We run press-tending and test benches where people work beside the machine, and our own fitters maintain and repair what we buy.
We need a six-axis collaborative robot arm to load and unload these benches.

1. We will take 800 arms a year.
2. The arm carries 10 kg, gripper included, with its centre of mass up to 100 mm ahead of the tool face. It reaches 1,200 mm to the wrist point.
3. With full load at full reach, the tool moves at 1 m/s. With the arm drawn in, every joint turns at 110°/s or faster. Every joint has at least 320° of travel.
4. It returns to a taught point within ±0.2 mm.
5. There is no fence. The arm must notice when its moving parts touch a person, let itself be guided by hand, and stay up when the power fails. ISO 10218-1 applies.
6. Our tools have four M6 screws on a 63 mm circle and a 6 mm pin, as ISO 9409-1-63-4-M6, and a 34 mm centring spigot. They need two eight-pole M12 connections and two 4 mm air lines. Nothing may hang outside the arm.
7. Our cabinet holds the amplifiers and safety controller. It gives 200 V three-phase, 1 kW in all. Cables plug in level at the rear of the foot.
8. Each arm comes with the plate that it stands on, at most 300 mm square. Our table builder sets it into his tables.
9. Folded on its plate, the arm passes an opening 1,200 mm high and 600 mm wide. Without the plate it weighs at most 60 kg.
10. It works indoors in dry air, IP20.
11. Our fitters must be able to change the internal cables without parting a joint, and to set the joint positions again without gauges.

**Design reasoning**

## What 10 kg at full stretch asks of each joint

I name the axes from the foot: S, L, U, R, B, T. The wrist point lies 700 + 500 = 1,200 mm from L, and the tool face 170 mm beyond it. With the load 100 mm further out, the payload alone puts 98.1 N × 1.47 m = 144 N m on L. The links add about 196 N m by their estimated weights, so L must hold about 340 N m.

| Axis | Held at worst, N m | Gear rating | Motor × (ratio + 1) × 0.7 | Joint rating | Brake at joint |
|---|---|---|---|---|---|
| S | 0 | 178 | 203 | 178 | 387 |
| L | 340 | 382 | 406 | 365 | 805 |
| U | 126 | 178 | 203 | 140 | 387 |
| R | 39 | 52 | 64 | 45 | 91 |
| B | 30 | 52 | 64 | 45 | 91 |
| T | 0 | 52 | 64 | 30 | 91 |

Seal and bearing drag come off the motor's figure. Every brake is spring-applied and holds more than twice the weight on its joint.

At 1 m/s and full stretch, L turns at 1 / 1.37 = 0.73 rad/s and draws 340 × 0.73 / 0.7 = 355 W. At its top speed of 130°/s the same load would need about 1,100 W, more than the supply gives. The controller must therefore slow the stretched arm.

## Links that pass each other

| Choice | Taken | Set aside, and why |
|---|---|---|
| Elbow | upper arm 235 mm beside the forearm | both in one plane: the forearm's collar, 124 mm across, meets the 102 mm tube about 50° from folded on each side, which leaves 260° of travel |
| Sensing touch | torque sensor behind each gear | motor current: at L about 145 N m goes into gear losses, equal to 106 N at the tool face, and they drift |
| L's gear | size 40 | size 32 is rated at 178 N m |
| U's gear | size 32 | size 20 is rated at 52 N m |
| Housings | sand castings | die casting: steel cores can't be drawn from rooms with a floor inside and narrower mouths |

Folded, the forearm's cap passes the upper arm with 102 mm between them; ISO 13854 asks for 100 mm for a hand, but 120 mm for an arm. An upper arm only 190 mm out would leave 57 mm, which is room for fingers but not for a whole hand. Touch sensing can't be relied on there, as a squeeze runs along U's axis and gives U's sensor little torque. The wrist's barrel passes the forearm with only 162 − 64 − 39 = 59 mm. Both gaps stay open: the links must go further apart, within the 600 mm opening, or a safe speed there must be worked out before release. The step from 190 to 235 mm makes the upper arm about 0.6 kg heavier. Of this, 0.28 kg lies at U and puts 0.28 × 9.81 × 0.7 = 2 N m on L, which is counted above.

## One hollow drive, built in three gear sizes

A strain wave gear has the ratio in one stage, leaves its middle open for wires and has practically no backlash. All six drives share one layout. A hollow shaft carries the wave generator, rotor, brake disc (two in L) and encoder ring. A crossed roller bearing carries the link.

L has a 160:1 gear and a frameless motor of 85 × 32 mm. S and U have 120:1 and 85 × 23 mm. R, B and T have 100:1 and 60 × 18 mm. At 130°/s L's motor turns at 21.7 × 161 = 3,490 rpm.

Both shaft bearings sit on the motor's side of the wave generator. One is fixed by a picked shim; a wave spring preloads the other.

The torque sensor lies between gear and next link. Twelve upright blades carry tilting moment, and four thin webs carry the strain gauges. Gauges on opposed webs are paired so that torque adds and tilt cancels. Two separate channels let the safety controller compare readings. U uses a 110 mm sensor to keep the upper arm's top end slim; its 160 N m peak leaves only 34 N m for acceleration at full stretch.

## Pieces, materials and what each process asks

| Pieces | Material | Process | What it asks of the shape |
|---|---|---|---|
| Base, head, upper arm, elbow, forearm, wrist, hand | aluminium A356 | sand cast, machined, painted | walls mostly 6 mm, openings that hold the cores, 2 mm of stock at machined openings |
| Caps, access cover, seam rings | PC-ABS | injection moulded | even walls, draft |
| Motor housings, motor plates, output covers | aluminium 6061-T6 | turned, drilled | round seats, cut in few clampings |
| Shafts, torque sensors | 42CrMo4 | turned, milled; shafts ground, sensors nickel plated | tempered bar |
| Tool flange | aluminium 7075-T6 | turned, anodised | bore and rim finished to fit |
| Mounting plate | aluminium 6061-T6 | milled | flat, 20 mm thick |
| Panels, brackets, bridges | steel DC01 | laser cut, some bent | flat 2 mm blanks |
| Seam plates | stainless steel 304 | laser cut | flat |
| Guard tubes | phenolic laminate | sawn | plain tube |
| Grommet | NBR | compression moulded | slit, to go round finished wires |
| Sensor boards, battery board | FR4 | reflow soldered | flat, 1.6 mm thick |

The upper arm's tube is 102 mm across with a 6 mm wall. At L's 600 N m peak it sees 600,000 × 51 / 2,093,000 = 15 MPa, so stiffness matters more than strength.

Gears, bearings, motors, brakes, encoders, seals, connectors and screws are bought. So are the lamp, restart switch, three teach buttons and the plug for the tool flange's bore.

## Wires that twist instead of hanging outside

Sixteen user wires and two air tubes run with the arm's own wiring through the hollow shafts. A guard tube that turns with the output keeps them off the fast shaft.

Each joint has 400 to 450 mm of loose harness, tied at mid travel. Half a turn over 400 mm is 450° per metre, provided the whole length shares it. If the twist gathers in the straight part, the air tubes are overloaded, so this needs a life test.

Four harnesses plug together on steel bridges under the three large caps. Power, signal and user sockets sit in the rear panel with the air fittings. The three electrical plugs differ in size, so they can't be swapped.

## Building it, and opening it again

1. Each drive is built on the bench.
2. S and L go into the head, and the head onto the base.
3. The upper arm follows, then elbow and forearm as one group, then wrist and hand. S's hub screws are reached from below the base, T's from the tool's end, and the others through the cap openings.
4. Harnesses are threaded link by link. The slit grommet closes round the last one, and the tool flange goes on, then the plug into its bore. Last, the encoder zeros are set and the torque sensors calibrated.

For a cable change the caps, the access cover and the tool flange come off, and the rear and side panels for the base's harness. The plugs pass the guard tubes one behind the other, so the joints stay together.

Each seam has a 1.5 mm zero mark on both sides. One motor turn moves L's seam by 360° / 161 = 2.2°, or 3.6 mm at its rim, so the marks show which turn is right. The encoder supplies the rest.

## Verdict on each need

| Need | Verdict |
|---|---|
| 800 a year | processes chosen for it; foundry capacity to be confirmed |
| 10 kg, 100 mm out | met statically at five joints, by the estimated weights; not yet shown at L, where 340 of 365 N m leaves only 25 / 196 = 13% for errors in them. The links must be weighed, and lightened if they put more than 365 − 144 = 221 N m on L |
| 1,200 mm reach | met, 1,200 mm |
| 1 m/s at full reach | power suffices by calculation; to be tested |
| 110°/s | rated 130 to 250°/s; to be tested |
| 320° travel | met at five joints, with 360°; missed at L, which turns 360° itself, but brings the elbow down on the table about 105° from upright on each side. Question to the buyer: will 210° do, or may a slim column lift the plate by 700 × (cos 20° − cos 75°) = 477 mm, and the arm's working height with it? Even then L must stop sooner wherever the upper arm would strike the plugs at the rear |
| ±0.2 mm | to be tested |
| Touch, hand guiding, ISO 10218-1 | to be tested; a push straight through a joint's axis gives that joint no torque, and two gaps between links are still too narrow |
| Stays up without power | an arm at rest is held, by brake ratings; how far a moving arm runs on is to be tested |
| Tool interface | met: M6 on 63 mm, 6 mm pin, 34 H7 bore; two sockets and two air ports |
| 200 V, 1 kW | needs the speed limit at full stretch; several joints speeding up at once are to be tested |
| Cables level at the rear | met |
| Plate up to 300 mm | met, 270 mm; the table builder adds its fixing to the table |
| 1,200 × 600 mm folded | met, about 1,088 × 590 mm |
| 60 kg | specified at 52.5 kg with the plate; a piece-by-piece estimate gives about 52 kg without it, so about 56 kg with its 3.9 kg, and the specified figure must be put right; to be weighed |
| IP20 | met: the flange's 34 mm bore would let a finger in, but a tool's spigot closes it, and a push-in plug when no tool is on; the moving seams are 1 mm wide |
| Cable change | possible for the four harnesses without parting a joint, though R's motor plug needs pliers; the sensors' short leads are reached only through 24 × 10 mm windows, to be tested |
| Position reset | met by the marks when a turn count is lost; missed after a change of encoder or brake, when the marks alone are too coarse for ±0.2 mm. Encoder and brake must be keyed to go back at the same angle, with the encoder's zero set by its maker; how closely is to be worked out, as 1.0° of S's motor already moves the tool 0.2 mm at full stretch |

These weak spots are still to be mended:

- There are no hard stops. Monitored limits protect the harness only if the joint halts in time; its run-on must be worked out, and stops added if the harness can't take it.
- The upper arm's harness bends tightest at U and will wear first. Its loop must be widened if the life test finds it too short-lived.
- Heavy places in the base, head, upper arm and forearm castings are fed through thinner walls, so first castings need checking for porosity. Feeders or chills for these places must be settled with the foundry.
- The caps have sharp inside corners, which must be rounded in the model before moulds are cut.

Some cut edges are drawn sharp. Left so, they can cut a fitter's hand, so the drawings must call for all of them to be deburred.

I have yet to put the keyed encoders and brakes into the model that follows. They hold up its release, as do the two narrow gaps and the buyer's answer about L.

design.py (build123d, millimetres) builds the pieces and their assembly, and ends with product, the parts list, where each made piece names the folder of its shop programs. Its other words: bodies: what moves as one, the first standing still; joins: how the copies of a body hold; joints: a tree, each at 0 in the pose drawn; couples: gears, screws, belts and cables; order: each copy with the way it comes from, and how far; show: about six seconds of the product at work; stands: false if it is held, hung or bolted down; mounted: what a wall, door or bench holds; yearly: how many are made in a year; spec: the ratings, loads, sizes and flows of such a product; drives: what moves each axis; tools: tool points with their payload; unit: two parts of one bought reducer or screw; harnesses: wires and cables with their ends, holds and runs, cut to length; tolerances: datums, sizes and fits that matter, by piece. Part 1 of 4:

FILE: design.py
"""Six-axis collaborative arm, smooth-capped direct-teach version: 10 kg payload, 1200 mm to the wrist point. Millimetres and degrees.

Each link is drawn in the folded pose about its own joint: x forward, y toward the wrist's side, z up.
Each drive is drawn about its axis: z points to the output, and z = 0 is the mouth of the casting that carries it.
"""

from collections import defaultdict
from dataclasses import dataclass, replace
from functools import cache
from math import cos, radians, sin, tan

from build123d import *


# ---------------------------------------------------------------- skeleton
SHOULDER_HEIGHT = 275
UPPER_LENGTH = 700
UPPER_OFFSET = 235
FORE_LENGTH = 500
WRIST_OFFSET = 162
FLANGE_DISTANCE = 170
POSE = {"S": -94, "L": -5, "U": 323, "R": 0, "B": -32, "T": 135}

# ---------------------------------------------------------------- screws and fits
PITCH = {2.5: 0.45, 3: 0.5, 4: 0.7, 5: 0.8, 6: 1, 12: 1.75}
CLEAR = {2.5: 2.9, 3: 3.4, 4: 4.5, 5: 5.5, 6: 6.6, 12: 14}
HEAD_D = {2.5: 4.5, 3: 5.5, 4: 7, 5: 8.5, 6: 10, 12: 18}
KEY = {2.5: 2, 3: 2.5, 4: 3, 5: 4, 6: 5, 12: 10}
DOWEL, DOWEL_LENGTH = 4, 10
DOWEL_GRIP, DOWEL_PLAY = 0.02, 0.03  # a dowel's holes are reamed under size in one piece and over size in the other
PILOT_PLAY = 0.03  # off the diameter of each spigot
GEAR_PLAY = 0.004  # off the three spigots that centre a gear
MOUTH_PLAY = 0.1  # off the large spigot of a motor housing
PRESS = 0.016  # on the diameter of each pressed seat
BOND = 0.06  # on the diameter of each bonded seat
LEAD_IN = 0.5

# ---------------------------------------------------------------- castings
WALL = 6
STOCK = 2  # cored openings are smaller than the machined ones by this
CAP_LEDGE = 8  # thickness of the ledge that takes a cap's screws
SEAM_PLATE, SEAM_GAP = 2, 1
MARK_WIDTH, MARK_DEPTH = 1.5, 3  # the zero marks on the two sides of each seam
RING_WALL = 3
HEAD_BOWL, HEAD_BOWL_SINK, HEAD_BARREL, HEAD_MOUTH = 110, 14, 92, 110
HEAD_BLEND = 7  # between its two barrels
ELBOW_BOWL, ELBOW_BOWL_SINK, ELBOW_BARREL, ELBOW_MOUTH = 103, 8, 84, 103
ROLL_BARREL, ROLL_MOUTH, ROLL_SPIN = 63, 118, 20
WRIST_BOWL, WRIST_BOWL_SINK, BEND_MOUTH, TWIST_BARREL, TWIST_MOUTH, TWIST_SPIN = 86, 10, 100, 64, 78, 225
TUBE_R = 51
SHOULDER_BARREL = (90, 79, 266)  # radius at the seam, radius at the tube, distance to the centre of the round end
TOP_BARREL = (75, 64, 256)
FORE_BARREL = (58, 53, 33)
FORE_TUBE = ((37, 30), (48, 322))  # radius and height above B at both ends of the taper
FORE_COLLAR, FORE_WALL = (62, 350), 4.5
COVER_FLAT, COVER_HEIGHT, COVER_LENGTH, COVER_PROUD, COVER_GAP = 26, 254, 108, 1, 0.6
COVER_SCREWS, COVER_WINDOW, COVER_LEDGE = (56, 93), (42, 92, 11), 7
HAND_R, HAND_ROOM, HAND_LIP = 57, 47, 35
PORT_LEVEL, PORT_FACE = 144, 55  # the hand's sockets and buttons: below B, and out from T
SOCKET_ANGLES, BUTTON_ANGLES, AIR_ANGLE, AIR_LEVEL, AIR_PITCH = (105, 285), (165, 200, 235), 60, 145, 11
SOCKET_THREAD, BUTTON_THREAD, PORT_THREAD = (16, 1.5), (12, 1), (8, 1)
SOCKET_SPOT, BUTTON_SPOT, PORT_SPOT = 22, 20, 12
PORT_LENGTH = 19
GRIP_WIDTH, GRIP_FLOOR, GRIP_LEVELS = 17, 52.5, (118, 144)

# ---------------------------------------------------------------- base
BASE_SECTIONS = ((0, 230, 224, 24), (78, 216, 214, 68), (118, 186, 186, 92))  # height, length, width, corner radius
BASE_ROOM = ((10, 216, 210, 26), (75, 205, 203, 62), (90, 193, 192, 73))
NECK_ROOM, WEB_BOSS = 85, (56, 82)  # the web thickens toward the hub between these radii
FOOT_HEIGHT, ANCHOR_SQUARE, ANCHOR_POCKET, ANCHOR_SPOT = 20, 184, 34, 32
FOOT_DOWEL, FOOT_DOWEL_SPAN = 8, 192
MOUNT, MOUNT_THICK, MOUNT_CORNER = 270, 20, 5
BOX_FACE, BOX_WIDTH, BOX_HEIGHT, BOX_EDGE = 115, 146, 113, 3
NECK_HOLES, NECK_HOLE_LEVEL = 42, 120  # two M4 threads for a cable clamp, above the connector box
SIDE_FACE, SIDE_WIDTH, SIDE_HEIGHT, SIDE_EDGE = 111, 118, 78, 2
PANEL = 2
REAR_PLATE, REAR_SCREWS, REAR_LEVEL, REAR_WINDOW = (142, 108), (130, 49), 56, (116, 80, 6.5)
SIDE_PLATE, SIDE_SCREWS, SIDE_LEVEL, SIDE_WINDOW = (112, 68), (100, 52), 41, (86, 50, 11)
BOTTOM_OPENING, BOTTOM_COVER, BOTTOM_PCD, BOTTOM_RECESS = 148, 174, 162, 4.5
REAR_WINDOW_DROP = 4
POWER_AT, POWER_CUTOUT, POWER_SCREWS = (0, -23), (86, 35), (103, 32)  # bulkhead housing, size 16 B
SCREEN_FRAME, SCREEN_CLAMP = (38, 16, 1.5), (10.4, 8)  # behind the insert: depth, width and thickness; bore and length of its clamp
SIGNAL_AT, USER_AT, AIR_AT = (43, 22), (-1, 22), ((-30, 22), (-49, 22))
PLATE_STUD_AT, PLATE_STUD = (20, 8), 12  # earths the connector plate from inside
M23_THREAD, M17_THREAD, LAMP_THREAD = (20, 1.5), (16, 1), (16, 1)
BASE_BOARD, BASE_BOARD_SCREWS, BASE_BOARD_AT = (64, 24), (56, 16), (0, -10.5)  # both on the inside of one side plate
BATTERY, BATTERY_SCREWS, BATTERY_AT = (54, 18, 17), 64, (0, 13.5)
POST_HEIGHT = 8

TOOL_D, TOOL_FACE_D, TOOL_THICK, TOOL_BORE = 100, 95, 8, 34
TOOL_PCD, TOOL_THREAD, TOOL_PIN, TOOL_PIN_DEPTH = 63, 6, 6, 6
TOOL_SCREW_PCD, TOOL_SCREWS, TOOL_SINK = 83, 8, (8, 4.4)

# ---------------------------------------------------------------- caps
CAP_WALL, CAP_RIM, CAP_STEP, DRAFT = 2.5, 3, 1.5, 1.5
RECESSES, RECESS_SPREAD = 3, 52  # each cap has three recesses, with two screws so many degrees apart in each
# The wrist cap: height, half width, half length and middle of each section. Its steep side has draft
EGG = ((0, 82, 82, 0), (25, 80, 76.7, -4.3), (45, 74, 70, -9.7), (65, 63, 60, -16), (82, 48, 46, -21.3), (93, 33, 31, -24.2), (100, 16, 16, -26))
EGG_RECESS_SLOPE = 6
SWITCH_FACET = (-40, 48, 46)  # the restart switch's facet: slope, and its middle along and above the rim

# ---------------------------------------------------------------- drives: all
BEARING_W, BEARING_SECTION, SPRING_H = 7, 6, 1
SEAL_W, CAM_HUB = 4, 2.5  # both lip seals run on the wave generator's hub, which has this wall
LIP, SHIM, END_PLAY = 1.5, 0.3, 0.05  # the fixed bearing's shoulder; its shim is picked in steps of 0.05, to leave this play at most
SNAP_RING, SNAP_GROOVE, BORE_GROOVE = (2.3, 1.5), (0.5, 1.6), 0.6  # radial and axial sizes, as DIN 9927; depth in a bore, as DIN 9928
SNAP_PLAY = 0.1  # between a shaft's groove and the pressed part that its ring secures
HOUSING_WALL = 7
MOTOR_PLATE = 10
HUB_RISE, PILOT_H, SPIGOT_H, SKIRT = 6, 3, 1.5, (3, 2.5)
GROOVE_W, GROOVE_DEPTH, CORD = 1.5, 0.75, 1
NOTCH = 11
FLAT_DEPTH, FLAT_PLAY = 1.2, 0.06
RACE_GAP = 0.04  # between the two rings of a bearing, as drawn
KEEPER_THREAD, PLATE_THREAD = 6, 8  # depths
HEAD_ROOM = 0.5  # round and over a sunk screw's head
BOARD, BOARD_LIFT = 1.6, 1
BRAKE_PLATE, BRAKE_DISC, BRAKE_GAP = 1.5, 2.5, 0.2
CODE_RING, CODE_HEIGHT, CODE_LIFT, CODE_SHOULDER, SET_SCREW = 5, 4.5, 1, 0.75, (2.5, 5)  # the encoder's ring: beyond the journal, along it, and clear of the brake
READER, READER_SCREWS, READER_PEGS, READER_EAR, PEG = (8.5, 26, 4.5), 20, 10, 20, 2  # the ear for its third screw stands at this angle
READER_FEET, READER_WALL, READER_GAP, READER_BOARD = 1.5, 1, 0.7, 1.8
STANDOFFS = {"S": 20, "L": 60, "U": 50, "R": 70, "B": 30}  # under the cable brackets: R's stand behind its motor, the others on the webs
BRACKET, BRACKET_STEM, TIE_HEIGHT = 2, 10, 12
BRIDGE_WIDTH, BRIDGE_ASIDE, BRIDGE_EAR = 12, 14, 7  # the strip across each big opening, to which two harnesses are tied where they plug together
SPOKES, WINDOW_LAND, WEB_ROOT = 16, 0.5, 1  # twelve upright blades and four flat webs; the radius at a web's roots
# Each channel's bridge has a half on each of two opposed webs: torque adds in it, and tilting moment, side force and warmth cancel.
GAUGE_SPOKES, GAUGE, GAUGE_TAIL, GAUGE_PADS = ((45, 225), (315, 135)), (4, 3.5, 0.3), 0.15, 3  # the tail's pads lie so far from the hub
WEB_ANGLES = [angle for pair in GAUGE_SPOKES for angle in pair]
SENSOR_BUS = ("+5V", "GND", "RS485_A1", "RS485_B1", "RS485_A2", "RS485_B2", "SCREEN", "SCREEN")
TERMINATORS = ("TERM1", "TERM2")
ENCODER_BUS = ("ENC_5V", "ENC_GND", "ENC_A", "ENC_B", "SCREEN", "ENC_BACKUP")


@dataclass(frozen=True)
class Motor:
    """A frame of frameless motor, with the plate, bearings, brake and encoder that go with it. z = 0 is the back of the motor housing."""

    size: int
    d: float
    gap_d: float
    rotor_bore: float
    coil: float
    journal: float  # rotor shaft
    bore: float
    collar: float
    brake_r: float
    brake_h: float
    brake: int  # its size
    discs: int = 1

    z_bearing = property(lambda m: 0.5 - LIP - BEARING_W)
    z_brake = property(lambda m: -MOTOR_PLATE - m.brake_h)
    z_end = property(lambda m: m.z_brake - CODE_LIFT - CODE_HEIGHT)
    body_r = property(lambda m: m.d / 2 + HOUSING_WALL)
    post_r = property(lambda m: (m.d + HOUSING_WALL) / 2)
    seat_r = property(lambda m: m.journal / 2 + BEARING_SECTION)
    hub_r = property(lambda m: m.journal / 2 + CAM_HUB)
    reader_r = property(lambda m: m.journal / 2 + CODE_RING + LEAD_IN + READER[0] / 2)


@dataclass(frozen=True)
class Gear:
    """A hat-type strain wave gear with its crossed roller bearing, and the motor on its shaft. z = 0 is the back of the flexspline's brim.

    The brim and the bearing's outer ring stand still; the circular spline, on the inner ring, is the output.
    """

    size: int
    ratio: int
    screw: int  # thread and number of the screws in brim, circular spline and flange
    screws: int
    spline_screw: int  # its length
    pitch_d: float
    spline_d: float
    spline_pcd: float
    spline_h: float
    brim: float
    ring_d: float  # crossed roller bearing
    ring_pcd: float
    race_d: float
    ring_h: float
    cover_h: float
    motor: Motor
    stack: float
    z_stack: float  # the front of the stator's stack
    recess: float = 0  # in the back of the wave generator, for the motor housing's nose

    z_ring = property(lambda g: g.brim + g.ring_h - 1)
    z_spline = property(lambda g: g.brim + g.ring_h)
    z_cover = property(lambda g: g.z_spline + g.spline_h)
    z_sensor = property(lambda g: g.z_cover + g.cover_h)
    z_heads = property(lambda g: g.z_sensor - g.screw - HEAD_ROOM)
    z_seal = property(lambda g: g.z_sensor - 3 - SEAL_W)
    z_hub = property(lambda g: g.z_seal + SEAL_W + LEAD_IN)
    z_nose = property(lambda g: g.z_spline + g.recess - 2)
    z_spring = property(lambda g: g.z_nose - SEAL_W - SNAP_RING[1] - SPRING_H)
    z_bearing = property(lambda g: g.z_spring - BEARING_W)
    z_back = property(lambda g: g.z_stack - g.stack - g.motor.coil - 1.5)
    brim_r = property(lambda g: g.race_d / 2 - 2)
    hump_r = property(lambda g: g.pitch_d / 2 - 2)  # of the motor housing, inside the flexspline
    brim_groove = property(lambda g: g.brim_r + 2)
    spline_groove = property(lambda g: g.pitch_d / 2 + 2)


@dataclass(frozen=True)
class Sensor:
    """A spoked torque sensor, with its guard tube and the cable bracket over it. z = 0 is the back of its rim.

    Its upright blades carry tilt and thrust, and give under torque; its thin flat webs shear under torque, and give under tilt.
    """

    size: int
    d: float
    pcd: float
    screw: int
    screws: int
    rim_screw: int  # its length
    rim_h: float
    blade: tuple  # thickness, and radius at its roots
    web: tuple  # thickness, width at its waist, and radius of its flanks
    hub_d: float
    hub_pcd: float
    hub_screw: int
    hub_screws: int
    pilot_d: float
    tube: tuple  # diameter and length
    post_r: float
    bundle: float  # of the harness that passes

    z_out = property(lambda s: s.rim_h + HUB_RISE)
    rim_r = property(lambda s: s.pcd / 2 - 2 * s.screw)
    window_r = property(lambda s: (s.hub_d / 2 + s.rim_r) / 2)
    window_w = property(lambda s: s.rim_r - s.hub_d / 2 - 2 * WINDOW_LAND)
    z_relief = SPIGOT_H + 0.5  # the back of hub and spokes
    web_faces = property(lambda s: [(s.z_relief + s.rim_h + way * s.web[0]) / 2 for way in (-1, 1)])
    plug_r = property(lambda s: s.hub_d / 2 + 8)
    tube_bore = property(lambda s: s.tube[0] - 2)


@dataclass(frozen=True)
class Drive:
    """A gear and a sensor, as they lie in a casting. z = 0 is the casting's mouth."""

    name: str
    gear: Gear
    sensor: Sensor
    sink: float  # of the flexspline's brim
    flange_d: float  # motor housing
    flange_pcd: float
    flange_h: float  # depth of its seat
    spigot_d: float
    flange_screw: int  # lengths
    hub_screw: int
    web: float  # of the link that is screwed to the sensor's hub
    link_r: float  # and of that link's rim
    seam_d: float  # blue ring
    seam_w: float
    ring_screw: int = 0  # none where the bearing is sunk flush with the mouth, and the flange screws pass through it

    sunk = property(lambda d: d.sink == d.gear.z_ring)
    z_back = property(lambda d: d.gear.z_back - d.sink)
    z_sensor = property(lambda d: d.gear.z_sensor - d.sink)
    z_out = property(lambda d: d.z_sensor + d.sensor.z_out)
    z_ledge = property(lambda d: SEAM_PLATE - d.flange_screw - 1)  # the back of the casting's ledge
    relief_d = property(lambda d: d.flange_pcd + HEAD_D[d.gear.screw] + 3)
    relief_h = property(lambda d: SEAM_PLATE + d.gear.screw + 2)


MOTOR_32 = Motor(size=32, d=85, gap_d=63, rotor_bore=51, coil=5.5, journal=40, bore=34, collar=55, brake_r=38, brake_h=13, brake=32)
MOTOR_40 = replace(MOTOR_32, brake_h=18, brake=40, discs=2)  # the same frame with a twin-disc brake
MOTOR_20 = Motor(size=20, d=60, gap_d=43, rotor_bore=33, coil=4.5, journal=30, bore=25, collar=37, brake_r=29.5, brake_h=11, brake=20)
GEAR_40 = Gear(size=40, ratio=160, screw=6, screws=12, spline_screw=30, pitch_d=102, spline_d=135, spline_pcd=120, spline_h=17, brim=4,
               ring_d=170, ring_pcd=158, race_d=140, ring_h=26, cover_h=11, motor=MOTOR_40, stack=32, z_stack=14, recess=6)
GEAR_32 = Gear(size=32, ratio=120, screw=5, screws=12, spline_screw=25, pitch_d=82, spline_d=110, spline_pcd=100, spline_h=14, brim=3,
               ring_d=142, ring_pcd=132, race_d=118, ring_h=22, cover_h=10, motor=MOTOR_32, stack=23, z_stack=-9.5)
GEAR_20 = Gear(size=20, ratio=100, screw=3, screws=8, spline_screw=16, pitch_d=51, spline_d=70, spline_pcd=63, spline_h=8, brim=3,
               ring_d=90, ring_pcd=84, race_d=76, ring_h=17, cover_h=7, motor=MOTOR_20, stack=18, z_stack=-8.5)
SENSOR_32 = Sensor(size=32, d=142, pcd=132, screw=5, screws=12, rim_screw=20, rim_h=11, blade=(3.5, 3), web=(0.8, 8, 7), hub_d=78, hub_pcd=64, hub_screw=6, hub_screws=12,
                   pilot_d=46, tube=(32, 136), post_r=MOTOR_32.post_r, bundle=15.5)
SENSOR_25 = Sensor(size=25, d=110, pcd=102, screw=4, screws=12, rim_screw=16, rim_h=9, blade=(2, 2.5), web=(0.8, 6, 5), hub_d=62, hub_pcd=50, hub_screw=5, hub_screws=10,
                   pilot_d=38, tube=(30, 134), post_r=38.5, bundle=14)
SENSOR_20 = Sensor(size=20, d=90, pcd=84, screw=3, screws=8, rim_screw=16, rim_h=8, blade=(1.3, 2), web=(0.5, 5, 4), hub_d=52, hub_pcd=41, hub_screw=4, hub_screws=8,
                   pilot_d=32, tube=(23, 110), post_r=MOTOR_20.post_r, bundle=12.5)
HEAVY = Drive("40", GEAR_40, SENSOR_32, sink=GEAR_40.z_ring, flange_d=GEAR_40.ring_d, flange_pcd=GEAR_40.ring_pcd, flange_h=36, spigot_d=140,
              flange_screw=50, hub_screw=20, web=12, link_r=SHOULDER_BARREL[0], seam_d=186, seam_w=14)
LARGE = Drive("32", GEAR_32, SENSOR_32, sink=5, flange_d=170, flange_pcd=156, flange_h=13, spigot_d=142,
              flange_screw=25, hub_screw=30, web=20, link_r=HEAD_BARREL - 1, seam_d=HEAVY.seam_d, seam_w=HEAVY.seam_w, ring_screw=35)
MEDIUM = Drive("32 elbow", GEAR_32, SENSOR_25, sink=GEAR_32.z_ring, flange_d=GEAR_32.ring_d, flange_pcd=GEAR_32.ring_pcd, flange_h=32, spigot_d=116,
               flange_screw=45, hub_screw=20, web=10, link_r=TOP_BARREL[0], seam_d=170, seam_w=13)
SMALL = Drive("20", GEAR_20, SENSOR_20, sink=4, flange_d=110, flange_pcd=100, flange_h=9, spigot_d=90,
              flange_screw=20, hub_screw=16, web=8, link_r=FORE_BARREL[0], seam_d=128, seam_w=11, ring_screw=25)
ROLL = replace(SMALL, web=12, hub_screw=20)  # the elbow's web carries the whole forearm
PLUG_WINDOW = (24, 10)  # in each web, over the sensor board's socket
TUBE_UNION, UNION_PITCH, UNION_THREAD = (9, 28), 11, 7  # diameter and length of each of its two ways
GROMMET_BORE, GROMMET_LENGTH, GROMMET_GRIP, GROMMET_SLIT, HOSE_D = 9.6, 12, 1, 1, 4


# ---------------------------------------------------------------- where drives and caps lie in their links
def facing(y, z, lean, out=0, spin=0):
    """A plane through (0, y, z) whose normal leans from +z toward +y, moved out along it and spun about it."""
    normal = Vector(0, sin(radians(lean)), cos(radians(lean)))
    return Plane(Vector(0, y, z) + normal * out, Vector(1, 0, 0).rotate(Axis((0, 0, 0), normal), spin), normal)


DOWN, SIDE, TOP_SIDE = facing(0, 0, 180, spin=180), facing(0, 0, -90), facing(0, UPPER_LENGTH, -90)
S_DRIVE, L_DRIVE = DOWN.offset(HEAD_MOUTH), SIDE.offset(HEAD_MOUTH)  # in the head
U_DRIVE = SIDE.offset(ELBOW_MOUTH)  # in the elbow
R_DRIVE = facing(0, FORE_LENGTH - ROLL_MOUTH, 0, spin=ROLL_SPIN)  # in the forearm
B_DRIVE, T_DRIVE = SIDE.offset(BEND_MOUTH), facing(0, -TWIST_MOUTH, 180, spin=TWIST_SPIN)  # in the wrist
S_OUTPUT = facing(0, SHOULDER_HEIGHT - HEAD_MOUTH, 180)  # the same planes, in the links that the outputs are screwed to
L_OUTPUT, U_OUTPUT = L_DRIVE, TOP_SIDE.offset(ELBOW_MOUTH)
R_OUTPUT = facing(0, -ROLL_MOUTH, 0, spin=ROLL_SPIN)
B_OUTPUT, T_OUTPUT = SIDE.offset(BEND_MOUTH - WRIST_OFFSET), DOWN.offset(TWIST_MOUTH)
COVER_SEAT = facing(-COVER_FLAT, COVER_HEIGHT, -90)
REAR_SEAT = Plane((-BOX_FACE, 0, REAR_LEVEL), (0, -1, 0), (-1, 0, 0))
SIDE_SEATS = [Plane((0, way * SIDE_FACE, SIDE_LEVEL), (-way, 0, 0), (0, way, 0)) for way in (1, -1)]
TOOL_SEAT = DOWN.offset(FLANGE_DISTANCE - TOOL_THICK)


@dataclass(frozen=True, eq=False)
class Cap:
    """A cap: its seat on the link, its rim radius and height, and its screws."""

    seat: Plane
    r: float
    height: float
    screw: int
    first: float  # angle of the first recess
    ties: float = 0  # half the distance between the ties, where a harness bridge lies under it

    screw_r = property(lambda c: c.r - 1.5 * c.screw - 2)
    opening = property(lambda c: c.screw_r - 1.5 * c.screw)
    pocket = property(lambda c: HEAD_D[c.screw] + 3)
    ears = property(lambda c: [(way * (c.opening - BRIDGE_EAR + 1), BRIDGE_ASIDE) for way in (1, -1) if c.ties])


HEAD_CAP = Cap(facing(0, 0, 45, 38), 108, 60, 4, 90, 52)
ELBOW_CAP = Cap(facing(0, 0, 45, 23), 102, 60, 4, 90, 50)
WRIST_CAP = Cap(facing(0, 31, 29, WRIST_BOWL_SINK), 85, CAP_RIM + EGG[-1][0], 3, 90, 36)
SHOULDER_CAP = Cap(facing(-SHOULDER_BARREL[2], 0, -104, 21), 75.5, 58, 4, 30)
TOP_CAP = Cap(facing(-TOP_BARREL[2], UPPER_LENGTH, -76, 21), 60, 43, 4, 30)
FORE_CAP = Cap(facing(-FORE_BARREL[2], 0, -102, 13), 51, 36, 3, 90)


def radial(angle, below=PORT_LEVEL):
    """The spot face of a socket, button or port on the hand."""
    out = Vector(cos(radians(angle)), sin(radians(angle)), 0)
    return Plane(out * PORT_FACE + Vector(0, 0, -below), Vector(0, 0, 1).cross(out), out)


SOCKET_SEATS, BUTTON_SEATS = [radial(a) for a in SOCKET_ANGLES], [radial(a) for a in BUTTON_ANGLES]
PORT_SEATS = [radial(AIR_ANGLE, AIR_LEVEL + way * AIR_PITCH / 2) for way in (-1, 1)]
HAND_PORTS = ((SOCKET_SEATS, SOCKET_THREAD, SOCKET_SPOT), (BUTTON_SEATS, BUTTON_THREAD, BUTTON_SPOT), (PORT_SEATS, PORT_THREAD, PORT_SPOT))
LAMP_SEAT = facing(EGG[-1][3], WRIST_CAP.height, 0)  # on the wrist cap
SWITCH_SEAT = facing(*SWITCH_FACET[1:], 90 + SWITCH_FACET[0])


# ---------------------------------------------------------------- features
def turned(points, at=Plane.XY):
    """The outline (radius, height[, corner radius]) revolved about the normal of at."""
    with BuildPart() as body:
        with BuildSketch(Plane(at.origin, at.y_dir, at.x_dir)) as half:
            with BuildLine():
                Polyline(*(p[:2] for p in points), close=True)
            make_face()
            for r, z, corner in (p for p in points if len(p) == 3):
                fillet(half.vertices().sort_by_distance((r, z))[0], corner)
        revolve(axis=Axis(at.origin, at.z_dir))
    return body.part


def ring_of(outline):
    """A ring from its outside and its inside, each given from the front to the back."""
    outside, inside = outline
    return turned(outside + inside[::-1])


def sleeve(inner, outer, z0, z1, at=Plane.XY):
    return turned([(inner, z0), (outer, z0), (outer, z1), (inner, z1)], at)


def ball(r, at):
    with BuildPart() as body:
        with Locations(at.location):
            Sphere(r, rotation=(0, 0, 90))
    return body.part


def blended(first, second, radius):
    """Two bodies joined, with a fillet along the line where they meet."""
    with BuildPart() as body:
        add([first, second])
        fillet([e for e in body.edges() if all(b.shell().distance_to(e @ t) < 0.001 for b in (first, second) for t in (0.3, 0.6))], radius)
    return body.part


def trimmed(whole, *planes):
    with BuildPart() as body:
        add(whole)
        for plane in planes:
            split(bisect_by=plane, keep=Keep.BOTTOM)
    return body.part


def block(at, width, length, corner, height, taper=0):
    with BuildPart() as body:
        with BuildSketch(at):
            RectangleRounded(width, length, corner)
        extrude(amount=height, taper=taper)
    return body.part


def circle(r, count, first=0):
    return [(r * cos(radians(first + 360 * k / count)), r * sin(radians(first + 360 * k / count))) for k in range(count)]


def corners(width, length, middle=(0, 0)):
    return [(middle[0] + i * width / 2, middle[1] + j * length / 2) for i, j in ((1, 1), (-1, 1), (-1, -1), (1, -1))]


def drill(spots, d, z0, z1, at=Plane.XY):
    """Holes from height z0 to z1 in the piece that is being built."""
    with Locations(*(at.location * Pos(x, y, (z0 + z1) / 2) for x, y in spots)):
        Cylinder(d / 2, abs(z1 - z0), mode=Mode.SUBTRACT)


def tap_blind(spots, d, z0, z1, at=Plane.XY):
    """A thread from z0 to z1, with its core hole three pitches deeper."""
    drill(spots, d, z0, z1, at)
    drill(spots, d - PITCH[d], z1, z1 + (3 if z1 > z0 else -3) * PITCH[d], at)


def lead_in(body, *rims, at=Plane.XY):
    """Chamfers the circular edges (radius, height)."""
    rounds = body.edges().filter_by(GeomType.CIRCLE)
    chamfer([e for e in rounds for r, z in rims if abs(e.radius - r) < 0.1 and (e.arc_center - at.offset(z).origin).length < 0.01], LEAD_IN)


CENTRE = [(0, 0)]


def post_holes(frame):
    """For the standoffs of a cable bracket, and for an earth screw between them."""
    return {"posts": circle(frame.post_r, 1, 45) + circle(frame.post_r, 1, -45), "earth": circle(frame.post_r, 1)}


def motor_holes(m):
    return {**post_holes(m), "plate": circle(m.post_r, 4, 22.5), "brake": circle(m.brake_r - 4, 3),
            "reader": [(-m.reader_r, way * READER_SCREWS / 2) for way in (1, -1)] + circle(m.reader_r, 1, READER_EAR),
            "pegs": [(-m.reader_r, way * READER_PEGS / 2) for way in (1, -1)]}


def gear_holes(g):
    return {"spline": circle(g.spline_pcd / 2, g.screws, 180 / g.screws), "ring": circle(g.ring_pcd / 2, g.screws), "keepers": circle(g.ring_pcd / 2, 4, 540 / g.screws)}


def sensor_holes(s):
    return {**post_holes(s), "rim": circle(s.pcd / 2, s.screws), "hub": circle(s.hub_pcd / 2, s.hub_screws),
            "hub dowel": circle(s.hub_pcd / 2, 1, 180 / s.hub_screws), "board": circle(s.rim_r + 4, 4, 540 / s.screws)}


def flange_holes(d):
    return {"flange": circle(d.flange_pcd / 2, d.gear.screws), "flange dowel": circle(d.flange_pcd / 2, 1, 180 / d.gear.screws)}


# ---------------------------------------------------------------- what the castings share
def mouth_room(d, at, r, depth):
    """The cored room behind the mouth that takes a drive."""
    return turned([(0, 0), (d.flange_d / 2 + 1 - STOCK, 0), (d.flange_d / 2 + 1 - STOCK, STOCK - d.flange_h), (d.spigot_d / 2 - STOCK, STOCK - d.flange_h),
                   (d.spigot_d / 2 - STOCK, d.z_ledge), (r, d.z_ledge, 3), (r, -depth), (0, -depth)], at)


def drive_seat(body, d, at):
    """Counterbore, pilot bore, threads and dowel hole for a motor housing."""
    drill(CENTRE, d.flange_d + 2, 0, -d.flange_h, at)
    drill(CENTRE, d.spigot_d, 0, d.z_ledge - 0.5, at)
    lead_in(body, (d.spigot_d / 2, -d.flange_h), at=at)
    tap_blind(flange_holes(d)["flange"], d.gear.screw, 0, d.z_ledge - STOCK, at)
    drill(flange_holes(d)["flange dowel"], DOWEL - DOWEL_GRIP, 0, d.z_ledge - 1, at)


def ring_seat(d, at):
    """The step for a blue ring, behind the plane at."""
    add(sleeve(d.seam_d / 2 - RING_WALL, d.seam_d / 2, -d.seam_w, 0, at), mode=Mode.SUBTRACT)


def output_room(d, at, before, behind):
    """The cored rooms before and behind the web that is screwed to a sensor; the lists give their walls."""
    near, far, hole = d.z_out, d.z_out + d.web, d.sensor.pilot_d / 2 - STOCK
    return turned([(0, SEAM_PLATE + SEAM_GAP), *before, (before[-1][0], near + 1.5, 2), (d.sensor.hub_d / 2 + 3, near + 1.5), (d.sensor.hub_d / 2 - 0.5, near - STOCK), (hole, near - STOCK),
                   (hole, far + STOCK), (behind[0][0], far + STOCK, 3), *behind], at)


def zero_mark(r0, r1, z0, z1, at=Plane.XY):
    with BuildPart() as notch:
        with Locations(at.location * Pos((r0 + r1) / 2, 0, (z0 + z1) / 2)):
            Box(r1 - r0, MARK_WIDTH, z1 - z0)
    return notch.part


def output_seat(body, d, at, posts=True, earth=3):
    """Both faces of the web, with pilot bore, screw and dowel holes, the window for the sensor's lead and the threads of cable bracket and earth screw; and the rim's zero mark."""
    s, near, far, holes = d.sensor, d.z_out, d.z_out + d.web, sensor_holes(d.sensor)
    drill(CENTRE, s.hub_d + 8, near - STOCK - 1, near, at)
    drill(CENTRE, 2 * s.post_r + 9, far, far + STOCK + 1, at)
    drill(CENTRE, s.pilot_d, near, far, at)
    lead_in(body, (s.pilot_d / 2, near), at=at)
    drill(holes["hub"], CLEAR[s.hub_screw], near, far, at)
    drill(holes["hub dowel"], DOWEL + DOWEL_PLAY, near, far, at)
    drill(holes["earth"], earth, near, far, at)
    if posts:
        drill(holes["posts"], 3, near, far, at)
    with BuildSketch(at.offset(near - 1)) as window:
        with Locations((-s.plug_r, 0)):
            SlotOverall(*PLUG_WINDOW, rotation=90)
    extrude(window.sketch, d.web + STOCK + 2, mode=Mode.SUBTRACT)
    add(zero_mark(d.flange_pcd / 2, d.seam_d / 2 + 1, 0, SEAM_PLATE + SEAM_GAP + MARK_DEPTH, at), mode=Mode.SUBTRACT)


def head_relief(d, at):
    """Where the cast wall comes close, the heads of the flange screws run in a machined bore."""
    drill(CENTRE, d.relief_d, 0, d.relief_h, at)


def cap_neck(cap):
    return sleeve(0, cap.opening, -CAP_LEDGE - 1, 0, cap.seat)


def cap_ears(cap, stock=0):
    """Two ears stand into a big opening, and carry its harness bridge."""
    with BuildPart() as body:
        with BuildSketch(cap.seat.offset(-CAP_LEDGE)):
            for x, y in cap.ears:
                SlotCenterPoint((1.2 * x, y), (x, y), 2 * BRIDGE_EAR)
            Circle(cap.opening + 1, mode=Mode.INTERSECT)
        extrude(amount=CAP_LEDGE + stock)
    return body.part


def cap_screws(cap):
    return [spot for way in (1, -1) for spot in circle(cap.screw_r, RECESSES, cap.first + way * RECESS_SPREAD / 2)]


def cap_threads(cap):
    drill(cap_screws(cap), cap.screw, 0, -CAP_LEDGE - 1, cap.seat)
    if cap.ties:
        drill(cap.ears, 3, 0, -CAP_LEDGE - 1, cap.seat)


# ---------------------------------------------------------------- base
def stacked(sections):
    with BuildPart() as body:
        for z, length, width, corner in sections:
            with BuildSketch(Plane.XY.offset(z)):
                RectangleRounded(length, width, corner)
        loft(ruled=True)
    return body.part


def anchor_pockets(width, z):
    with BuildPart() as body:
        with BuildSketch(Plane.XY.offset(z)):
            for x, y in corners(ANCHOR_SQUARE, ANCHOR_SQUARE):
                SlotCenterPoint((1.2 * x, 1.2 * y), (x, y), width)
        extrude(amount=BOX_HEIGHT - z, taper=-1)
    return body.part


def panel_boss(at, width, length, height, edge):
    with BuildPart() as body:
        add(block(at, width, length, 2 * edge, height, taper=1))
        fillet(body.edges().group_by(Axis.Z)[-1], edge)
    return body.part


@cache
def base_skin():
    """As cast, with stock on the three panel faces."""
    top = S_OUTPUT.origin.Z - SEAM_PLATE - SEAM_GAP
    with BuildPart() as body:
        add(stacked(BASE_SECTIONS))
        add(turned([(0, 100), (HEAD_BARREL + 0.5, 100), (HEAD_BARREL - 1, top), (0, top)]))
        add(anchor_pockets(ANCHOR_POCKET, FOOT_HEIGHT + STOCK), mode=Mode.SUBTRACT)
        add(panel_boss(Plane.XY, SIDE_WIDTH + 4, 2 * SIDE_FACE + 7, SIDE_HEIGHT - 1, SIDE_EDGE))
        add(panel_boss(Plane((26 - BOX_FACE, 0, 0)), 60, BOX_WIDTH + 2, BOX_HEIGHT, BOX_EDGE))
    return body.part


@cache
def base_room():
    (floor, *_), (ceiling, *_) = BASE_ROOM[0], BASE_ROOM[-1]
    boss = S_OUTPUT.origin.Z - LARGE.z_out - LARGE.web - STOCK
    with BuildPart() as body:
        add(stacked(BASE_ROOM))
        add(anchor_pockets(ANCHOR_POCKET + 2 * WALL + 1, 0), mode=Mode.SUBTRACT)
        add(block(Plane((32 - BOX_FACE, 0, floor)), 50, BOX_WIDTH - 24, 6, ceiling - floor))
        add(turned([(0, boss), (WEB_BOSS[0], boss), (WEB_BOSS[1], ceiling), (0, ceiling)]), mode=Mode.SUBTRACT)
        add(output_room(LARGE, S_OUTPUT, [(NECK_ROOM, 3), (NECK_ROOM, 30)], [(50, 100), (0, 100)]))
        add(sleeve(0, BOTTOM_OPENING / 2, 0, floor + 1))
    return body.part


BOTTOM_SCREWS = circle(BOTTOM_PCD / 2, 6, 30)
NECK_THREADS = [(way * NECK_HOLES / 2, NECK_HOLE_LEVEL - REAR_LEVEL) for way in (1, -1)], 4, HEAD_BARREL - BOX_FACE, NECK_ROOM - 4 - BOX_FACE


def rear_screws():
    width, step = REAR_SCREWS
    return [(way * width / 2, k * step) for way in (1, -1) for k in (-1, 0, 1)]


def dowel_slot():
    """The second dowel only clocks the foot."""
    with BuildSketch() as slot:
        with Locations((-FOOT_DOWEL_SPAN / 2, 0)):
            SlotCenterToCenter(3, FOOT_DOWEL + 2 * DOWEL_PLAY)
    return slot.sketch


def make_base():
    with BuildPart() as body:
        add(base_skin())
        add(base_room(), mode=Mode.SUBTRACT)
        for seat in (REAR_SEAT, *SIDE_SEATS):
            split(bisect_by=seat, keep=Keep.BOTTOM)
        add(block(REAR_SEAT.shift_origin(REAR_SEAT.origin - (0, 0, REAR_WINDOW_DROP)), *REAR_WINDOW, -12), mode=Mode.SUBTRACT)
        tap_blind(rear_screws(), 4, 0, -7.5, REAR_SEAT)
        drill(*NECK_THREADS, REAR_SEAT)
        for seat in SIDE_SEATS:
            add(block(seat, *SIDE_WINDOW, -12), mode=Mode.SUBTRACT)
            drill(corners(*SIDE_SCREWS), 4, 0, -13, seat)
        output_seat(body, LARGE, S_OUTPUT, earth=4)
        drill(corners(ANCHOR_SQUARE, ANCHOR_SQUARE), CLEAR[12], 0, FOOT_HEIGHT)
        drill(corners(ANCHOR_SQUARE, ANCHOR_SQUARE), ANCHOR_SPOT, FOOT_HEIGHT, FOOT_HEIGHT + STOCK)
        drill(circle(FOOT_DOWEL_SPAN / 2, 1), FOOT_DOWEL + DOWEL_PLAY, 0, BASE_ROOM[0][0])
        extrude(dowel_slot(), BASE_ROOM[0][0], mode=Mode.SUBTRACT)
        drill(CENTRE, BOTTOM_COVER + 1, 0, BOTTOM_RECESS)
        drill(BOTTOM_SCREWS, 4, 0, BASE_ROOM[0][0])
    return body.part


# ---------------------------------------------------------------- head, elbow and wrist: a bowl on two barrels
MITRE = facing(0, 0, -45)  # the head is symmetric about this plane


@cache
def head_skin():
    bowl = blended(ball(HEAD_BOWL, HEAD_CAP.seat.offset(-HEAD_BOWL_SINK)), sleeve(0, HEAD_BARREL, -10, HEAD_MOUTH + 20, DOWN), 20)
    with BuildPart() as body:
        add(trimmed(bowl, S_DRIVE, MITRE, HEAD_CAP.seat))
        mirror(about=MITRE)
        fillet([e for e in body.edges().filter_by(GeomType.ELLIPSE) if abs(MITRE.to_local_coords(e @ 0.5).Z) < 0.01], HEAD_BLEND)
    return body.part


@cache
def head_room():
    barrel, s_ledge = (HEAD_BARREL - WALL - 1, HEAD_MOUTH + 10), S_DRIVE.offset(LARGE.z_ledge)
    with BuildPart() as body:
        add(trimmed(ball(HEAD_BOWL - WALL, HEAD_CAP.seat.offset(-HEAD_BOWL_SINK)), s_ledge, L_DRIVE.offset(HEAVY.z_ledge)))
        add(mouth_room(LARGE, S_DRIVE, *barrel))
        add(trimmed(sleeve(0, HEAD_BOWL + WALL, HEAVY.z_ledge, 0, L_DRIVE), s_ledge), mode=Mode.SUBTRACT)  # L's deep ledge runs all round
        add(mouth_room(HEAVY, L_DRIVE, *barrel))
        split(bisect_by=HEAD_CAP.seat.offset(-CAP_LEDGE), keep=Keep.BOTTOM)
        add(cap_neck(HEAD_CAP))
    return body.part


def make_head():
    with BuildPart() as body:
        add(head_skin())
        add(head_room(), mode=Mode.SUBTRACT)
        add(cap_ears(HEAD_CAP))
        for d, at in ((LARGE, S_DRIVE), (HEAVY, L_DRIVE)):
            drive_seat(body, d, at)
            ring_seat(d, at)
        cap_threads(HEAD_CAP)
    return body.part


ROLL_RIM = Plane(R_OUTPUT.offset(SEAM_PLATE + SEAM_GAP).origin, R_OUTPUT.x_dir, DOWN.z_dir)


@cache
def elbow_skin():
    bowl = blended(ball(ELBOW_BOWL, ELBOW_CAP.seat.offset(-ELBOW_BOWL_SINK)), sleeve(0, ELBOW_BARREL, 0, ELBOW_MOUTH + 30, SIDE), 20)
    return trimmed(blended(bowl, sleeve(0, ROLL_BARREL, 0, ROLL_MOUTH + 20, DOWN), 14), ELBOW_CAP.seat, U_DRIVE, ROLL_RIM)


@cache
def elbow_room():
    with BuildPart() as body:
        add(trimmed(ball(ELBOW_BOWL - WALL, ELBOW_CAP.seat.offset(-ELBOW_BOWL_SINK)), U_DRIVE.offset(MEDIUM.z_ledge)))
        add(mouth_room(MEDIUM, U_DRIVE, ELBOW_BARREL - WALL - 1, ELBOW_MOUTH))
        split(bisect_by=ELBOW_CAP.seat.offset(-CAP_LEDGE), keep=Keep.BOTTOM)
        add(trimmed(sleeve(0, ELBOW_BARREL + 9, ROLL.z_out - 30, ROLL.z_out + ROLL.web + STOCK, R_OUTPUT), U_DRIVE.offset(MEDIUM.z_ledge)), mode=Mode.SUBTRACT)
        add(output_room(ROLL, R_OUTPUT, [(56, 3), (56, 20)], [(45, 65), (0, 65)]))
        add(cap_neck(ELBOW_CAP))
    return body.part


def make_elbow_housing():
    with BuildPart() as body:
        add(elbow_skin())
        add(elbow_room(), mode=Mode.SUBTRACT)
        add(cap_ears(ELBOW_CAP))
        drive_seat(body, MEDIUM, U_DRIVE)
        ring_seat(MEDIUM, U_DRIVE)
        output_seat(body, ROLL, R_OUTPUT, posts=False)
        ring_seat(ROLL, ROLL_RIM)
        cap_threads(ELBOW_CAP)
    return body.part


@cache
def wrist_skin():
    bowl = blended(ball(WRIST_BOWL, WRIST_CAP.seat.offset(-WRIST_BOWL_SINK)), sleeve(0, TWIST_BARREL, -20, TWIST_MOUTH + 40, DOWN), 50)
    return trimmed(blended(bowl, sleeve(0, ROLL_BARREL, 0, BEND_MOUTH + 30, SIDE), 12), WRIST_CAP.seat, B_DRIVE, T_DRIVE)


@cache
def wrist_room():
    with BuildPart() as body:
        add(ball(WRIST_BOWL - WALL, WRIST_CAP.seat.offset(-WRIST_BOWL_SINK)))
        add(mouth_room(SMALL, B_DRIVE, ROLL_BARREL - WALL - 1, BEND_MOUTH + 10))
        add(mouth_room(SMALL, T_DRIVE, TWIST_BARREL - WALL, TWIST_MOUTH + 20))
        split(bisect_by=WRIST_CAP.seat.offset(-CAP_LEDGE), keep=Keep.BOTTOM)
        add(cap_neck(WRIST_CAP))
    return body.part


def make_wrist_housing():
    with BuildPart() as body:
        add(wrist_skin())
        add(wrist_room(), mode=Mode.SUBTRACT)
        add(cap_ears(WRIST_CAP))
        drive_seat(body, SMALL, B_DRIVE)
        drive_seat(body, SMALL, T_DRIVE)
        ring_seat(SMALL, B_DRIVE)
        cap_threads(WRIST_CAP)
    return body.part


# ---------------------------------------------------------------- upper arm and forearm: a tube with a round-ended barrel at both ends or at one
def barrel(sizes, at, swell, waist):
    """A barrel from the seam to its round end; it narrows between the heights swell and waist."""
    seam, r, centre = sizes
    start, end = SEAM_PLATE + SEAM_GAP, centre + r + at.origin.Y
    return turned([(0, start), (seam, start), (seam, swell, 40), (r, waist, 40), (r, end, r - 0.1), (0, end)], at)


def barrel_room(d, sizes, at, swell, waist, wall):
    seam, r, centre = sizes
    end = centre + r + at.origin.Y - wall
    return output_room(d, at, [(seam - wall, SEAM_PLATE + SEAM_GAP), (seam - wall, swell), (r - wall, min(waist, d.z_out - 2))], [(r - wall, end, r - wall - 0.1), (0, end)])


TUBE_AXIS = facing(-UPPER_OFFSET, 0, 0)
SHOULDER_NARROWS, TOP_NARROWS, FORE_NARROWS = (12, 48), (26, 48), (24, 42)


@cache
def upper_skin():
    tube = sleeve(0, TUBE_R, 20, UPPER_LENGTH - 10, TUBE_AXIS)
    arm = blended(barrel(SHOULDER_BARREL, L_OUTPUT, *SHOULDER_NARROWS), tube, 16)
    return trimmed(blended(arm, barrel(TOP_BARREL, U_OUTPUT, *TOP_NARROWS), 16), SHOULDER_CAP.seat, TOP_CAP.seat)


@cache
def upper_room():
    with BuildPart() as body:
        add(sleeve(0, TUBE_R - WALL, 20, UPPER_LENGTH - 10, TUBE_AXIS))
        for d, sizes, at, narrows, cap in ((HEAVY, SHOULDER_BARREL, L_OUTPUT, SHOULDER_NARROWS, SHOULDER_CAP), (MEDIUM, TOP_BARREL, U_OUTPUT, TOP_NARROWS, TOP_CAP)):
            add(sleeve(0, sizes[1] - WALL - 1, d.z_out - STOCK - 1, d.z_out + 5, at), mode=Mode.SUBTRACT)
            add(sleeve(0, sizes[1] - 1, d.z_out + 1, d.z_out + d.web + STOCK + 0.5, at), mode=Mode.SUBTRACT)
            add(trimmed(barrel_room(d, sizes, at, *narrows, WALL), cap.seat.offset(-CAP_LEDGE)))
            add(cap_neck(cap))
    return body.part


def make_upper_arm():
    with BuildPart() as body:
        add(upper_skin())
        add(upper_room(), mode=Mode.SUBTRACT)
        for d, at in ((HEAVY, L_OUTPUT), (MEDIUM, U_OUTPUT)):
            output_seat(body, d, at)
            head_relief(d, at)
        cap_threads(SHOULDER_CAP)
        cap_threads(TOP_CAP)
    return body.part


def fore_taper(grown, at=Plane.XY):
    (r0, z0), (r1, z1) = FORE_TUBE
    return turned([(0, z0), (r0 + grown, z0), (r1 + grown, z1), (0, z1)], at)


@cache
def forearm_skin():
    (r0, z0), (r1, z1), (collar, z2), top = *FORE_TUBE, FORE_COLLAR, R_DRIVE.origin.Z
    tube = turned([(0, z0), (r0, z0), (r1, z1, 40), (collar, z2, 50), (collar, top), (0, top)])
    return trimmed(blended(barrel(FORE_BARREL, B_OUTPUT, *FORE_NARROWS), tube, 12), FORE_CAP.seat)


@cache
def forearm_room():
    (r0, z0), (r1, z1), (collar, z2), d = *FORE_TUBE, FORE_COLLAR, SMALL
    with BuildPart() as body:
        add(turned([(0, z0), (r0 - FORE_WALL, z0), (r1 - FORE_WALL, z1 + 1), (collar - WALL - 2, z2 + 2), (0, z2 + 2)]))
        add(mouth_room(d, R_DRIVE, collar - WALL - 2, R_DRIVE.origin.Z - z2 - 2))
        add(block(COVER_SEAT.offset(-COVER_LEDGE), 120, COVER_LENGTH + 2 * WALL, 1, 40), mode=Mode.SUBTRACT)
        add(sleeve(0, FORE_BARREL[1] - WALL, d.z_out - STOCK - 1, d.z_out + 5, B_OUTPUT), mode=Mode.SUBTRACT)
        add(sleeve(0, FORE_BARREL[1] - 1, d.z_out + 1, d.z_out + d.web + STOCK + 0.5, B_OUTPUT), mode=Mode.SUBTRACT)
        add(trimmed(barrel_room(d, FORE_BARREL, B_OUTPUT, *FORE_NARROWS, 4), FORE_CAP.seat.offset(-CAP_LEDGE)))
        add(cap_neck(FORE_CAP))
    return body.part


def make_forearm():
    with BuildPart() as body:
        add(forearm_skin())
        add(forearm_room(), mode=Mode.SUBTRACT)
        drive_seat(body, SMALL, R_DRIVE)
        output_seat(body, SMALL, B_OUTPUT)
        head_relief(SMALL, B_OUTPUT)
        cap_threads(FORE_CAP)
        add(block(COVER_SEAT, 120, COVER_LENGTH + 2 * COVER_GAP, 1, 30), mode=Mode.SUBTRACT)
        add(block(COVER_SEAT, *COVER_WINDOW, -COVER_LEDGE - 1), mode=Mode.SUBTRACT)
        drill(corners(*COVER_SCREWS), 3, 0, -COVER_LEDGE - 1, COVER_SEAT)
    return body.part


# ---------------------------------------------------------------- hand
@cache
def hand_skin():
    start, end = TWIST_MOUTH + SEAM_PLATE + SEAM_GAP, FLANGE_DISTANCE - TOOL_THICK
    with BuildPart() as body:
        add(turned([(0, start), (TWIST_BARREL, start), (TWIST_BARREL, 94, 20), (HAND_R, 108, 20), (HAND_R, end - 4, 4), (TOOL_D / 2 + 3, end), (0, end)], DOWN))
        for level in GRIP_LEVELS:  # finger grips for guiding by hand
            add(block(Plane((GRIP_FLOOR, 0, -level), (0, 1, 0), (1, 0, 0)), 70, GRIP_WIDTH - 4, 1, 8, taper=-35), mode=Mode.SUBTRACT)
    return body.part


@cache
def hand_room():
    end = FLANGE_DISTANCE - TOOL_THICK - TWIST_MOUTH
    return output_room(SMALL, T_OUTPUT, [(56, 3), (56, 14), (HAND_ROOM + 0.5, 30)], [(HAND_ROOM, end - 7, 2), (HAND_LIP, end - 7), (HAND_LIP, end), (0, end)])

def make_hand_housing():
    with BuildPart() as body:
        add(hand_skin())
        add(hand_room(), mode=Mode.SUBTRACT)
        output_seat(body, SMALL, T_OUTPUT, posts=False)
        drill(circle(TOOL_SCREW_PCD / 2, TOOL_SCREWS), 4, 0, -8, TOOL_SEAT)
        drill(circle(TOOL_SCREW_PCD / 2, 1, 180 / TOOL_SCREWS), DOWEL - DOWEL_GRIP, 0, -8, TOOL_SEAT)
        drill(CENTRE, 2 * (HAND_LIP + STOCK), 0, -8, TOOL_SEAT)
        lead_in(body, (HAND_LIP + STOCK, 0), at=TOOL_SEAT)
        for seats, (thread, _), spot in HAND_PORTS:
            for seat in seats:
                drill(CENTRE, spot, 0, 5, seat)
                drill(CENTRE, thread, 0, -11, seat)
    return body.part


def tool_flange_outline():
    pilot, face, bore = HAND_LIP + STOCK - PILOT_PLAY / 2, TOOL_FACE_D / 2, TOOL_BORE / 2
    outside = [(face - LEAD_IN, TOOL_THICK), (face, TOOL_THICK - LEAD_IN), (face, 3), (TOOL_D / 2, 3), (TOOL_D / 2, 0), (pilot, 0), (pilot, LEAD_IN - 2), (pilot - LEAD_IN, -2)]
    return outside, [(bore + LEAD_IN, TOOL_THICK), (bore, TOOL_THICK - LEAD_IN), (bore, -2)]


def make_tool_flange():
    with BuildPart() as body:
        add(ring_of(tool_flange_outline()))
        drill(circle(TOOL_PCD / 2, 4, 45), TOOL_THREAD, -2, TOOL_THICK)
        drill(circle(TOOL_PCD / 2, 1, 180), TOOL_PIN, TOOL_THICK - TOOL_PIN_DEPTH, TOOL_THICK)
        drill(circle(TOOL_PCD / 2, 1, 180), TOOL_PIN - 0.2, TOOL_THICK - TOOL_PIN_DEPTH - 0.5, TOOL_THICK)  # room under the reamer
        drill(circle(TOOL_SCREW_PCD / 2, TOOL_SCREWS), CLEAR[4], 0, TOOL_THICK)
        drill(circle(TOOL_SCREW_PCD / 2, TOOL_SCREWS), TOOL_SINK[0], TOOL_THICK - TOOL_SINK[1], TOOL_THICK)
        drill(circle(TOOL_SCREW_PCD / 2, 1, 180 / TOOL_SCREWS), DOWEL + DOWEL_PLAY, 0, TOOL_THICK)
    return body.part


# ---------------------------------------------------------------- mouldings: each is a skin less a room, pulled along z
def dome(r, z0, z1):
    with BuildPart() as body:
        with BuildSketch(Plane.YZ):
            with BuildLine():
                Polyline((0, z1), (0, 0), (r + z0 * tan(radians(DRAFT)), 0), (r, z0))
                RadiusArc((0, z1), (r, z0), (r ** 2 + (z1 - z0) ** 2) / 2 / (z1 - z0))
            make_face()
        revolve(axis=Axis.Z)
    return body.part


def recesses(cap, wall, z):
    """The curved pockets for a cap's screws, open toward the rim."""
    inner, outer = cap.screw_r - cap.pocket / 2 - wall, cap.r + 6
    half = cap.screw_r * sin(radians(RECESS_SPREAD / 2)) + cap.pocket / 2 + wall
    with BuildPart() as body:
        for height in (z, cap.height):
            grown = (height - CAP_RIM) * tan(radians(EGG_RECESS_SLOPE if cap is WRIST_CAP else 2 * DRAFT))
            with BuildSketch(Plane.XY.offset(height)) as section:
                Rectangle(outer, 2 * (half + grown / 2), align=(Align.MIN, Align.CENTER))
                Circle(inner - grown, mode=Mode.SUBTRACT)
                fillet(section.vertices().group_by(Axis.X)[0], 3 + wall)
        loft()
    return [body.part.rotate(Axis.Z, cap.first + 360 * k / RECESSES) for k in range(RECESSES)]


def egg(wall):
    """The wrist cap's tall body, with the switch's facet."""
    with BuildPart() as body:
        for k, (z, across, along, lean) in enumerate(EGG):
            rise = wall * (z / EGG[-1][0]) ** 1.2
            with BuildSketch(Plane.XY.offset(CAP_RIM * bool(k) + z - rise)):
                with Locations((0, lean)):
                    Ellipse(*(half - (wall ** 2 - rise ** 2) ** 0.5 for half in (across + 0.1, along)))
        loft()
        split(bisect_by=SWITCH_SEAT.offset(-wall), keep=Keep.BOTTOM)
    return body.part


@cache
def cap_skin(cap):
    with BuildPart() as body:
        add(egg(0) if cap is WRIST_CAP else dome(cap.r - CAP_STEP, CAP_RIM, cap.height))
        add(recesses(cap, 0, 1), mode=Mode.SUBTRACT)
        add(turned([(0, 0), (cap.r, 0), (cap.r, CAP_RIM - 0.7), (cap.r - 0.7, CAP_RIM), (0, CAP_RIM)]))
    return body.part


@cache
def cap_room(cap):
    with BuildPart() as body:
        add(egg(CAP_WALL) if cap is WRIST_CAP else dome(cap.r - CAP_STEP - CAP_WALL, CAP_RIM, cap.height - CAP_WALL))
        add(recesses(cap, CAP_WALL, -1), mode=Mode.SUBTRACT)
    return body.part


def make_cap(cap):
    with BuildPart() as body:
        add(cap_skin(cap))
        add(cap_room(cap), mode=Mode.SUBTRACT)
        drill(cap_screws(cap), CLEAR[cap.screw] + 0.4, 0, CAP_RIM)
        if cap is WRIST_CAP:
            drill(CENTRE, LAMP_THREAD[0] + 0.2, 0, -CAP_WALL, LAMP_SEAT)
            drill(CENTRE, BUTTON_THREAD[0] + 0.2, 1, -CAP_WALL - 1, SWITCH_SEAT)
    return body.part


def cover_body(wall):
    """The forearm cover follows the tube's taper, a little proud of it; two screws lie in a long recess on each side."""
    (across, along), pocket = COVER_SCREWS, HEAD_D[3] + 3 + 2 * wall
    with BuildPart() as body:
        add(fore_taper(COVER_PROUD - wall, Plane(COVER_SEAT.location.inverse())))
        add(block(Plane.XY, 120, COVER_LENGTH - 2 * wall, 2, 30, taper=DRAFT), mode=Mode.INTERSECT)
        for way in (1, -1):
            floor = Plane((way * (across / 2 + 10), 0, -1 if wall else CAP_RIM))
            add(block(floor, pocket + 20, along + pocket + 2 * wall, 2, 30, taper=-DRAFT), mode=Mode.SUBTRACT)
    return body.part


def make_forearm_cover():
    with BuildPart() as body:
        add(cover_body(0))
        add(cover_body(CAP_WALL), mode=Mode.SUBTRACT)
        drill(corners(*COVER_SCREWS), CLEAR[3] + 0.4, 0, CAP_RIM)
    return body.part


def seam_ring_bore(d):
    r = d.seam_d / 2 - RING_WALL
    return (r + 0.3, 0), (r + 0.15, 0.3 - d.seam_w)


def seam_ring_mark(d):
    return zero_mark(d.seam_d / 2 - RING_WALL, d.seam_d / 2 + 0.5, -MARK_DEPTH, 0)


def seam_ring_blank(d):
    mouth, foot = seam_ring_bore(d)
    return turned([mouth, (d.seam_d / 2, 0), (d.seam_d / 2 - 0.25, foot[1], 0.8), foot])


def make_seam_ring(d):
    with BuildPart() as body:
        add(seam_ring_blank(d))
        add(seam_ring_mark(d), mode=Mode.SUBTRACT)
    return body.part


def grommet_outline():
    r, tail = (SENSOR_20.pilot_d + GROMMET_GRIP) / 2, (SENSOR_20.tube_bore + GROMMET_GRIP) / 2
    bore, under = GROMMET_BORE / 2, PILOT_H - SMALL.web + 0.3
    outside = [(r, 0), (r - 0.1, under + 1), (r - 0.8, under), (tail, under), (tail - 0.1, 1 - GROMMET_LENGTH), (tail - 0.8, -GROMMET_LENGTH)]
    return outside, [(bore + 5, 0), (bore + 0.15, 5 - GROMMET_LENGTH), (bore - 0.15, -GROMMET_LENGTH)]


def make_grommet():
    """Slit down one side, so that it goes round the finished harness. The hand's web and the guard tube squeeze it shut on the wires and the two air tubes."""
    with BuildPart() as body:
        add(ring_of(grommet_outline()))
        Box(SENSOR_20.pilot_d, GROMMET_SLIT, GROMMET_LENGTH, align=(Align.MIN, Align.CENTER, Align.MAX), mode=Mode.SUBTRACT)
    return body.part


# ---------------------------------------------------------------- made pieces of a drive
def motor_housing_outline(d):
    """About the gear's seat. Its nose reaches into the flexspline. Front bearing and seal share one plain bore, which is finished together with the brim's spigot."""
    g, m, under = d.gear, d.gear.motor, d.sink - d.flange_h
    spigot, stator, ceiling, pilot = (d.spigot_d - MOUTH_PLAY) / 2, (m.d + BOND) / 2, g.z_stack + m.coil + 1, g.brim_r - GEAR_PLAY / 2
    nose = min(m.seat_r + 4, g.hump_r)
    hump = [(nose, ceiling + 5), (g.hump_r, ceiling + 5), (g.hump_r, SPIGOT_H)] if ceiling > 0 else [(nose, SPIGOT_H)]
    face = hump + [(pilot - LEAD_IN, SPIGOT_H), (pilot, SPIGOT_H - LEAD_IN), (pilot, 0), (d.flange_d / 2, 0)] if d.sunk else [(nose, d.sink), (d.flange_d / 2, d.sink)]
    outside = [(nose - LEAD_IN, g.z_nose), (nose, g.z_nose - LEAD_IN), *face, (d.flange_d / 2, under), (spigot, under), (spigot, under - PILOT_H + LEAD_IN),
               (spigot - LEAD_IN, under - PILOT_H), (m.body_r, under - PILOT_H), (m.body_r, g.z_back)]
    inside = [(m.seat_r + LEAD_IN, g.z_nose), (m.seat_r, g.z_nose - 1), (m.seat_r, g.z_bearing + LEAD_IN), (m.seat_r + LEAD_IN, ceiling), (stator - 1.5, ceiling),
              (stator - 1.5, g.z_stack), (stator, g.z_stack), (stator, g.z_back + LEAD_IN), (stator + LEAD_IN, g.z_back)]
    return outside, inside


def nose_groove(g):
    """Radius, lower wall and width of the groove for the ring that the wave spring bears on."""
    return g.motor.seat_r + BORE_GROOVE, g.z_nose - SEAL_W - SNAP_GROOVE[1], SNAP_GROOVE[1]


def socket_notch(m, z0, z1):
    with BuildSketch(Plane.XY.offset(z0)) as notch:
        SlotCenterPoint((0, m.body_r + 2), (0, m.d / 2 - 0.5), NOTCH)
    extrude(notch.sketch, z1 - z0, mode=Mode.SUBTRACT)
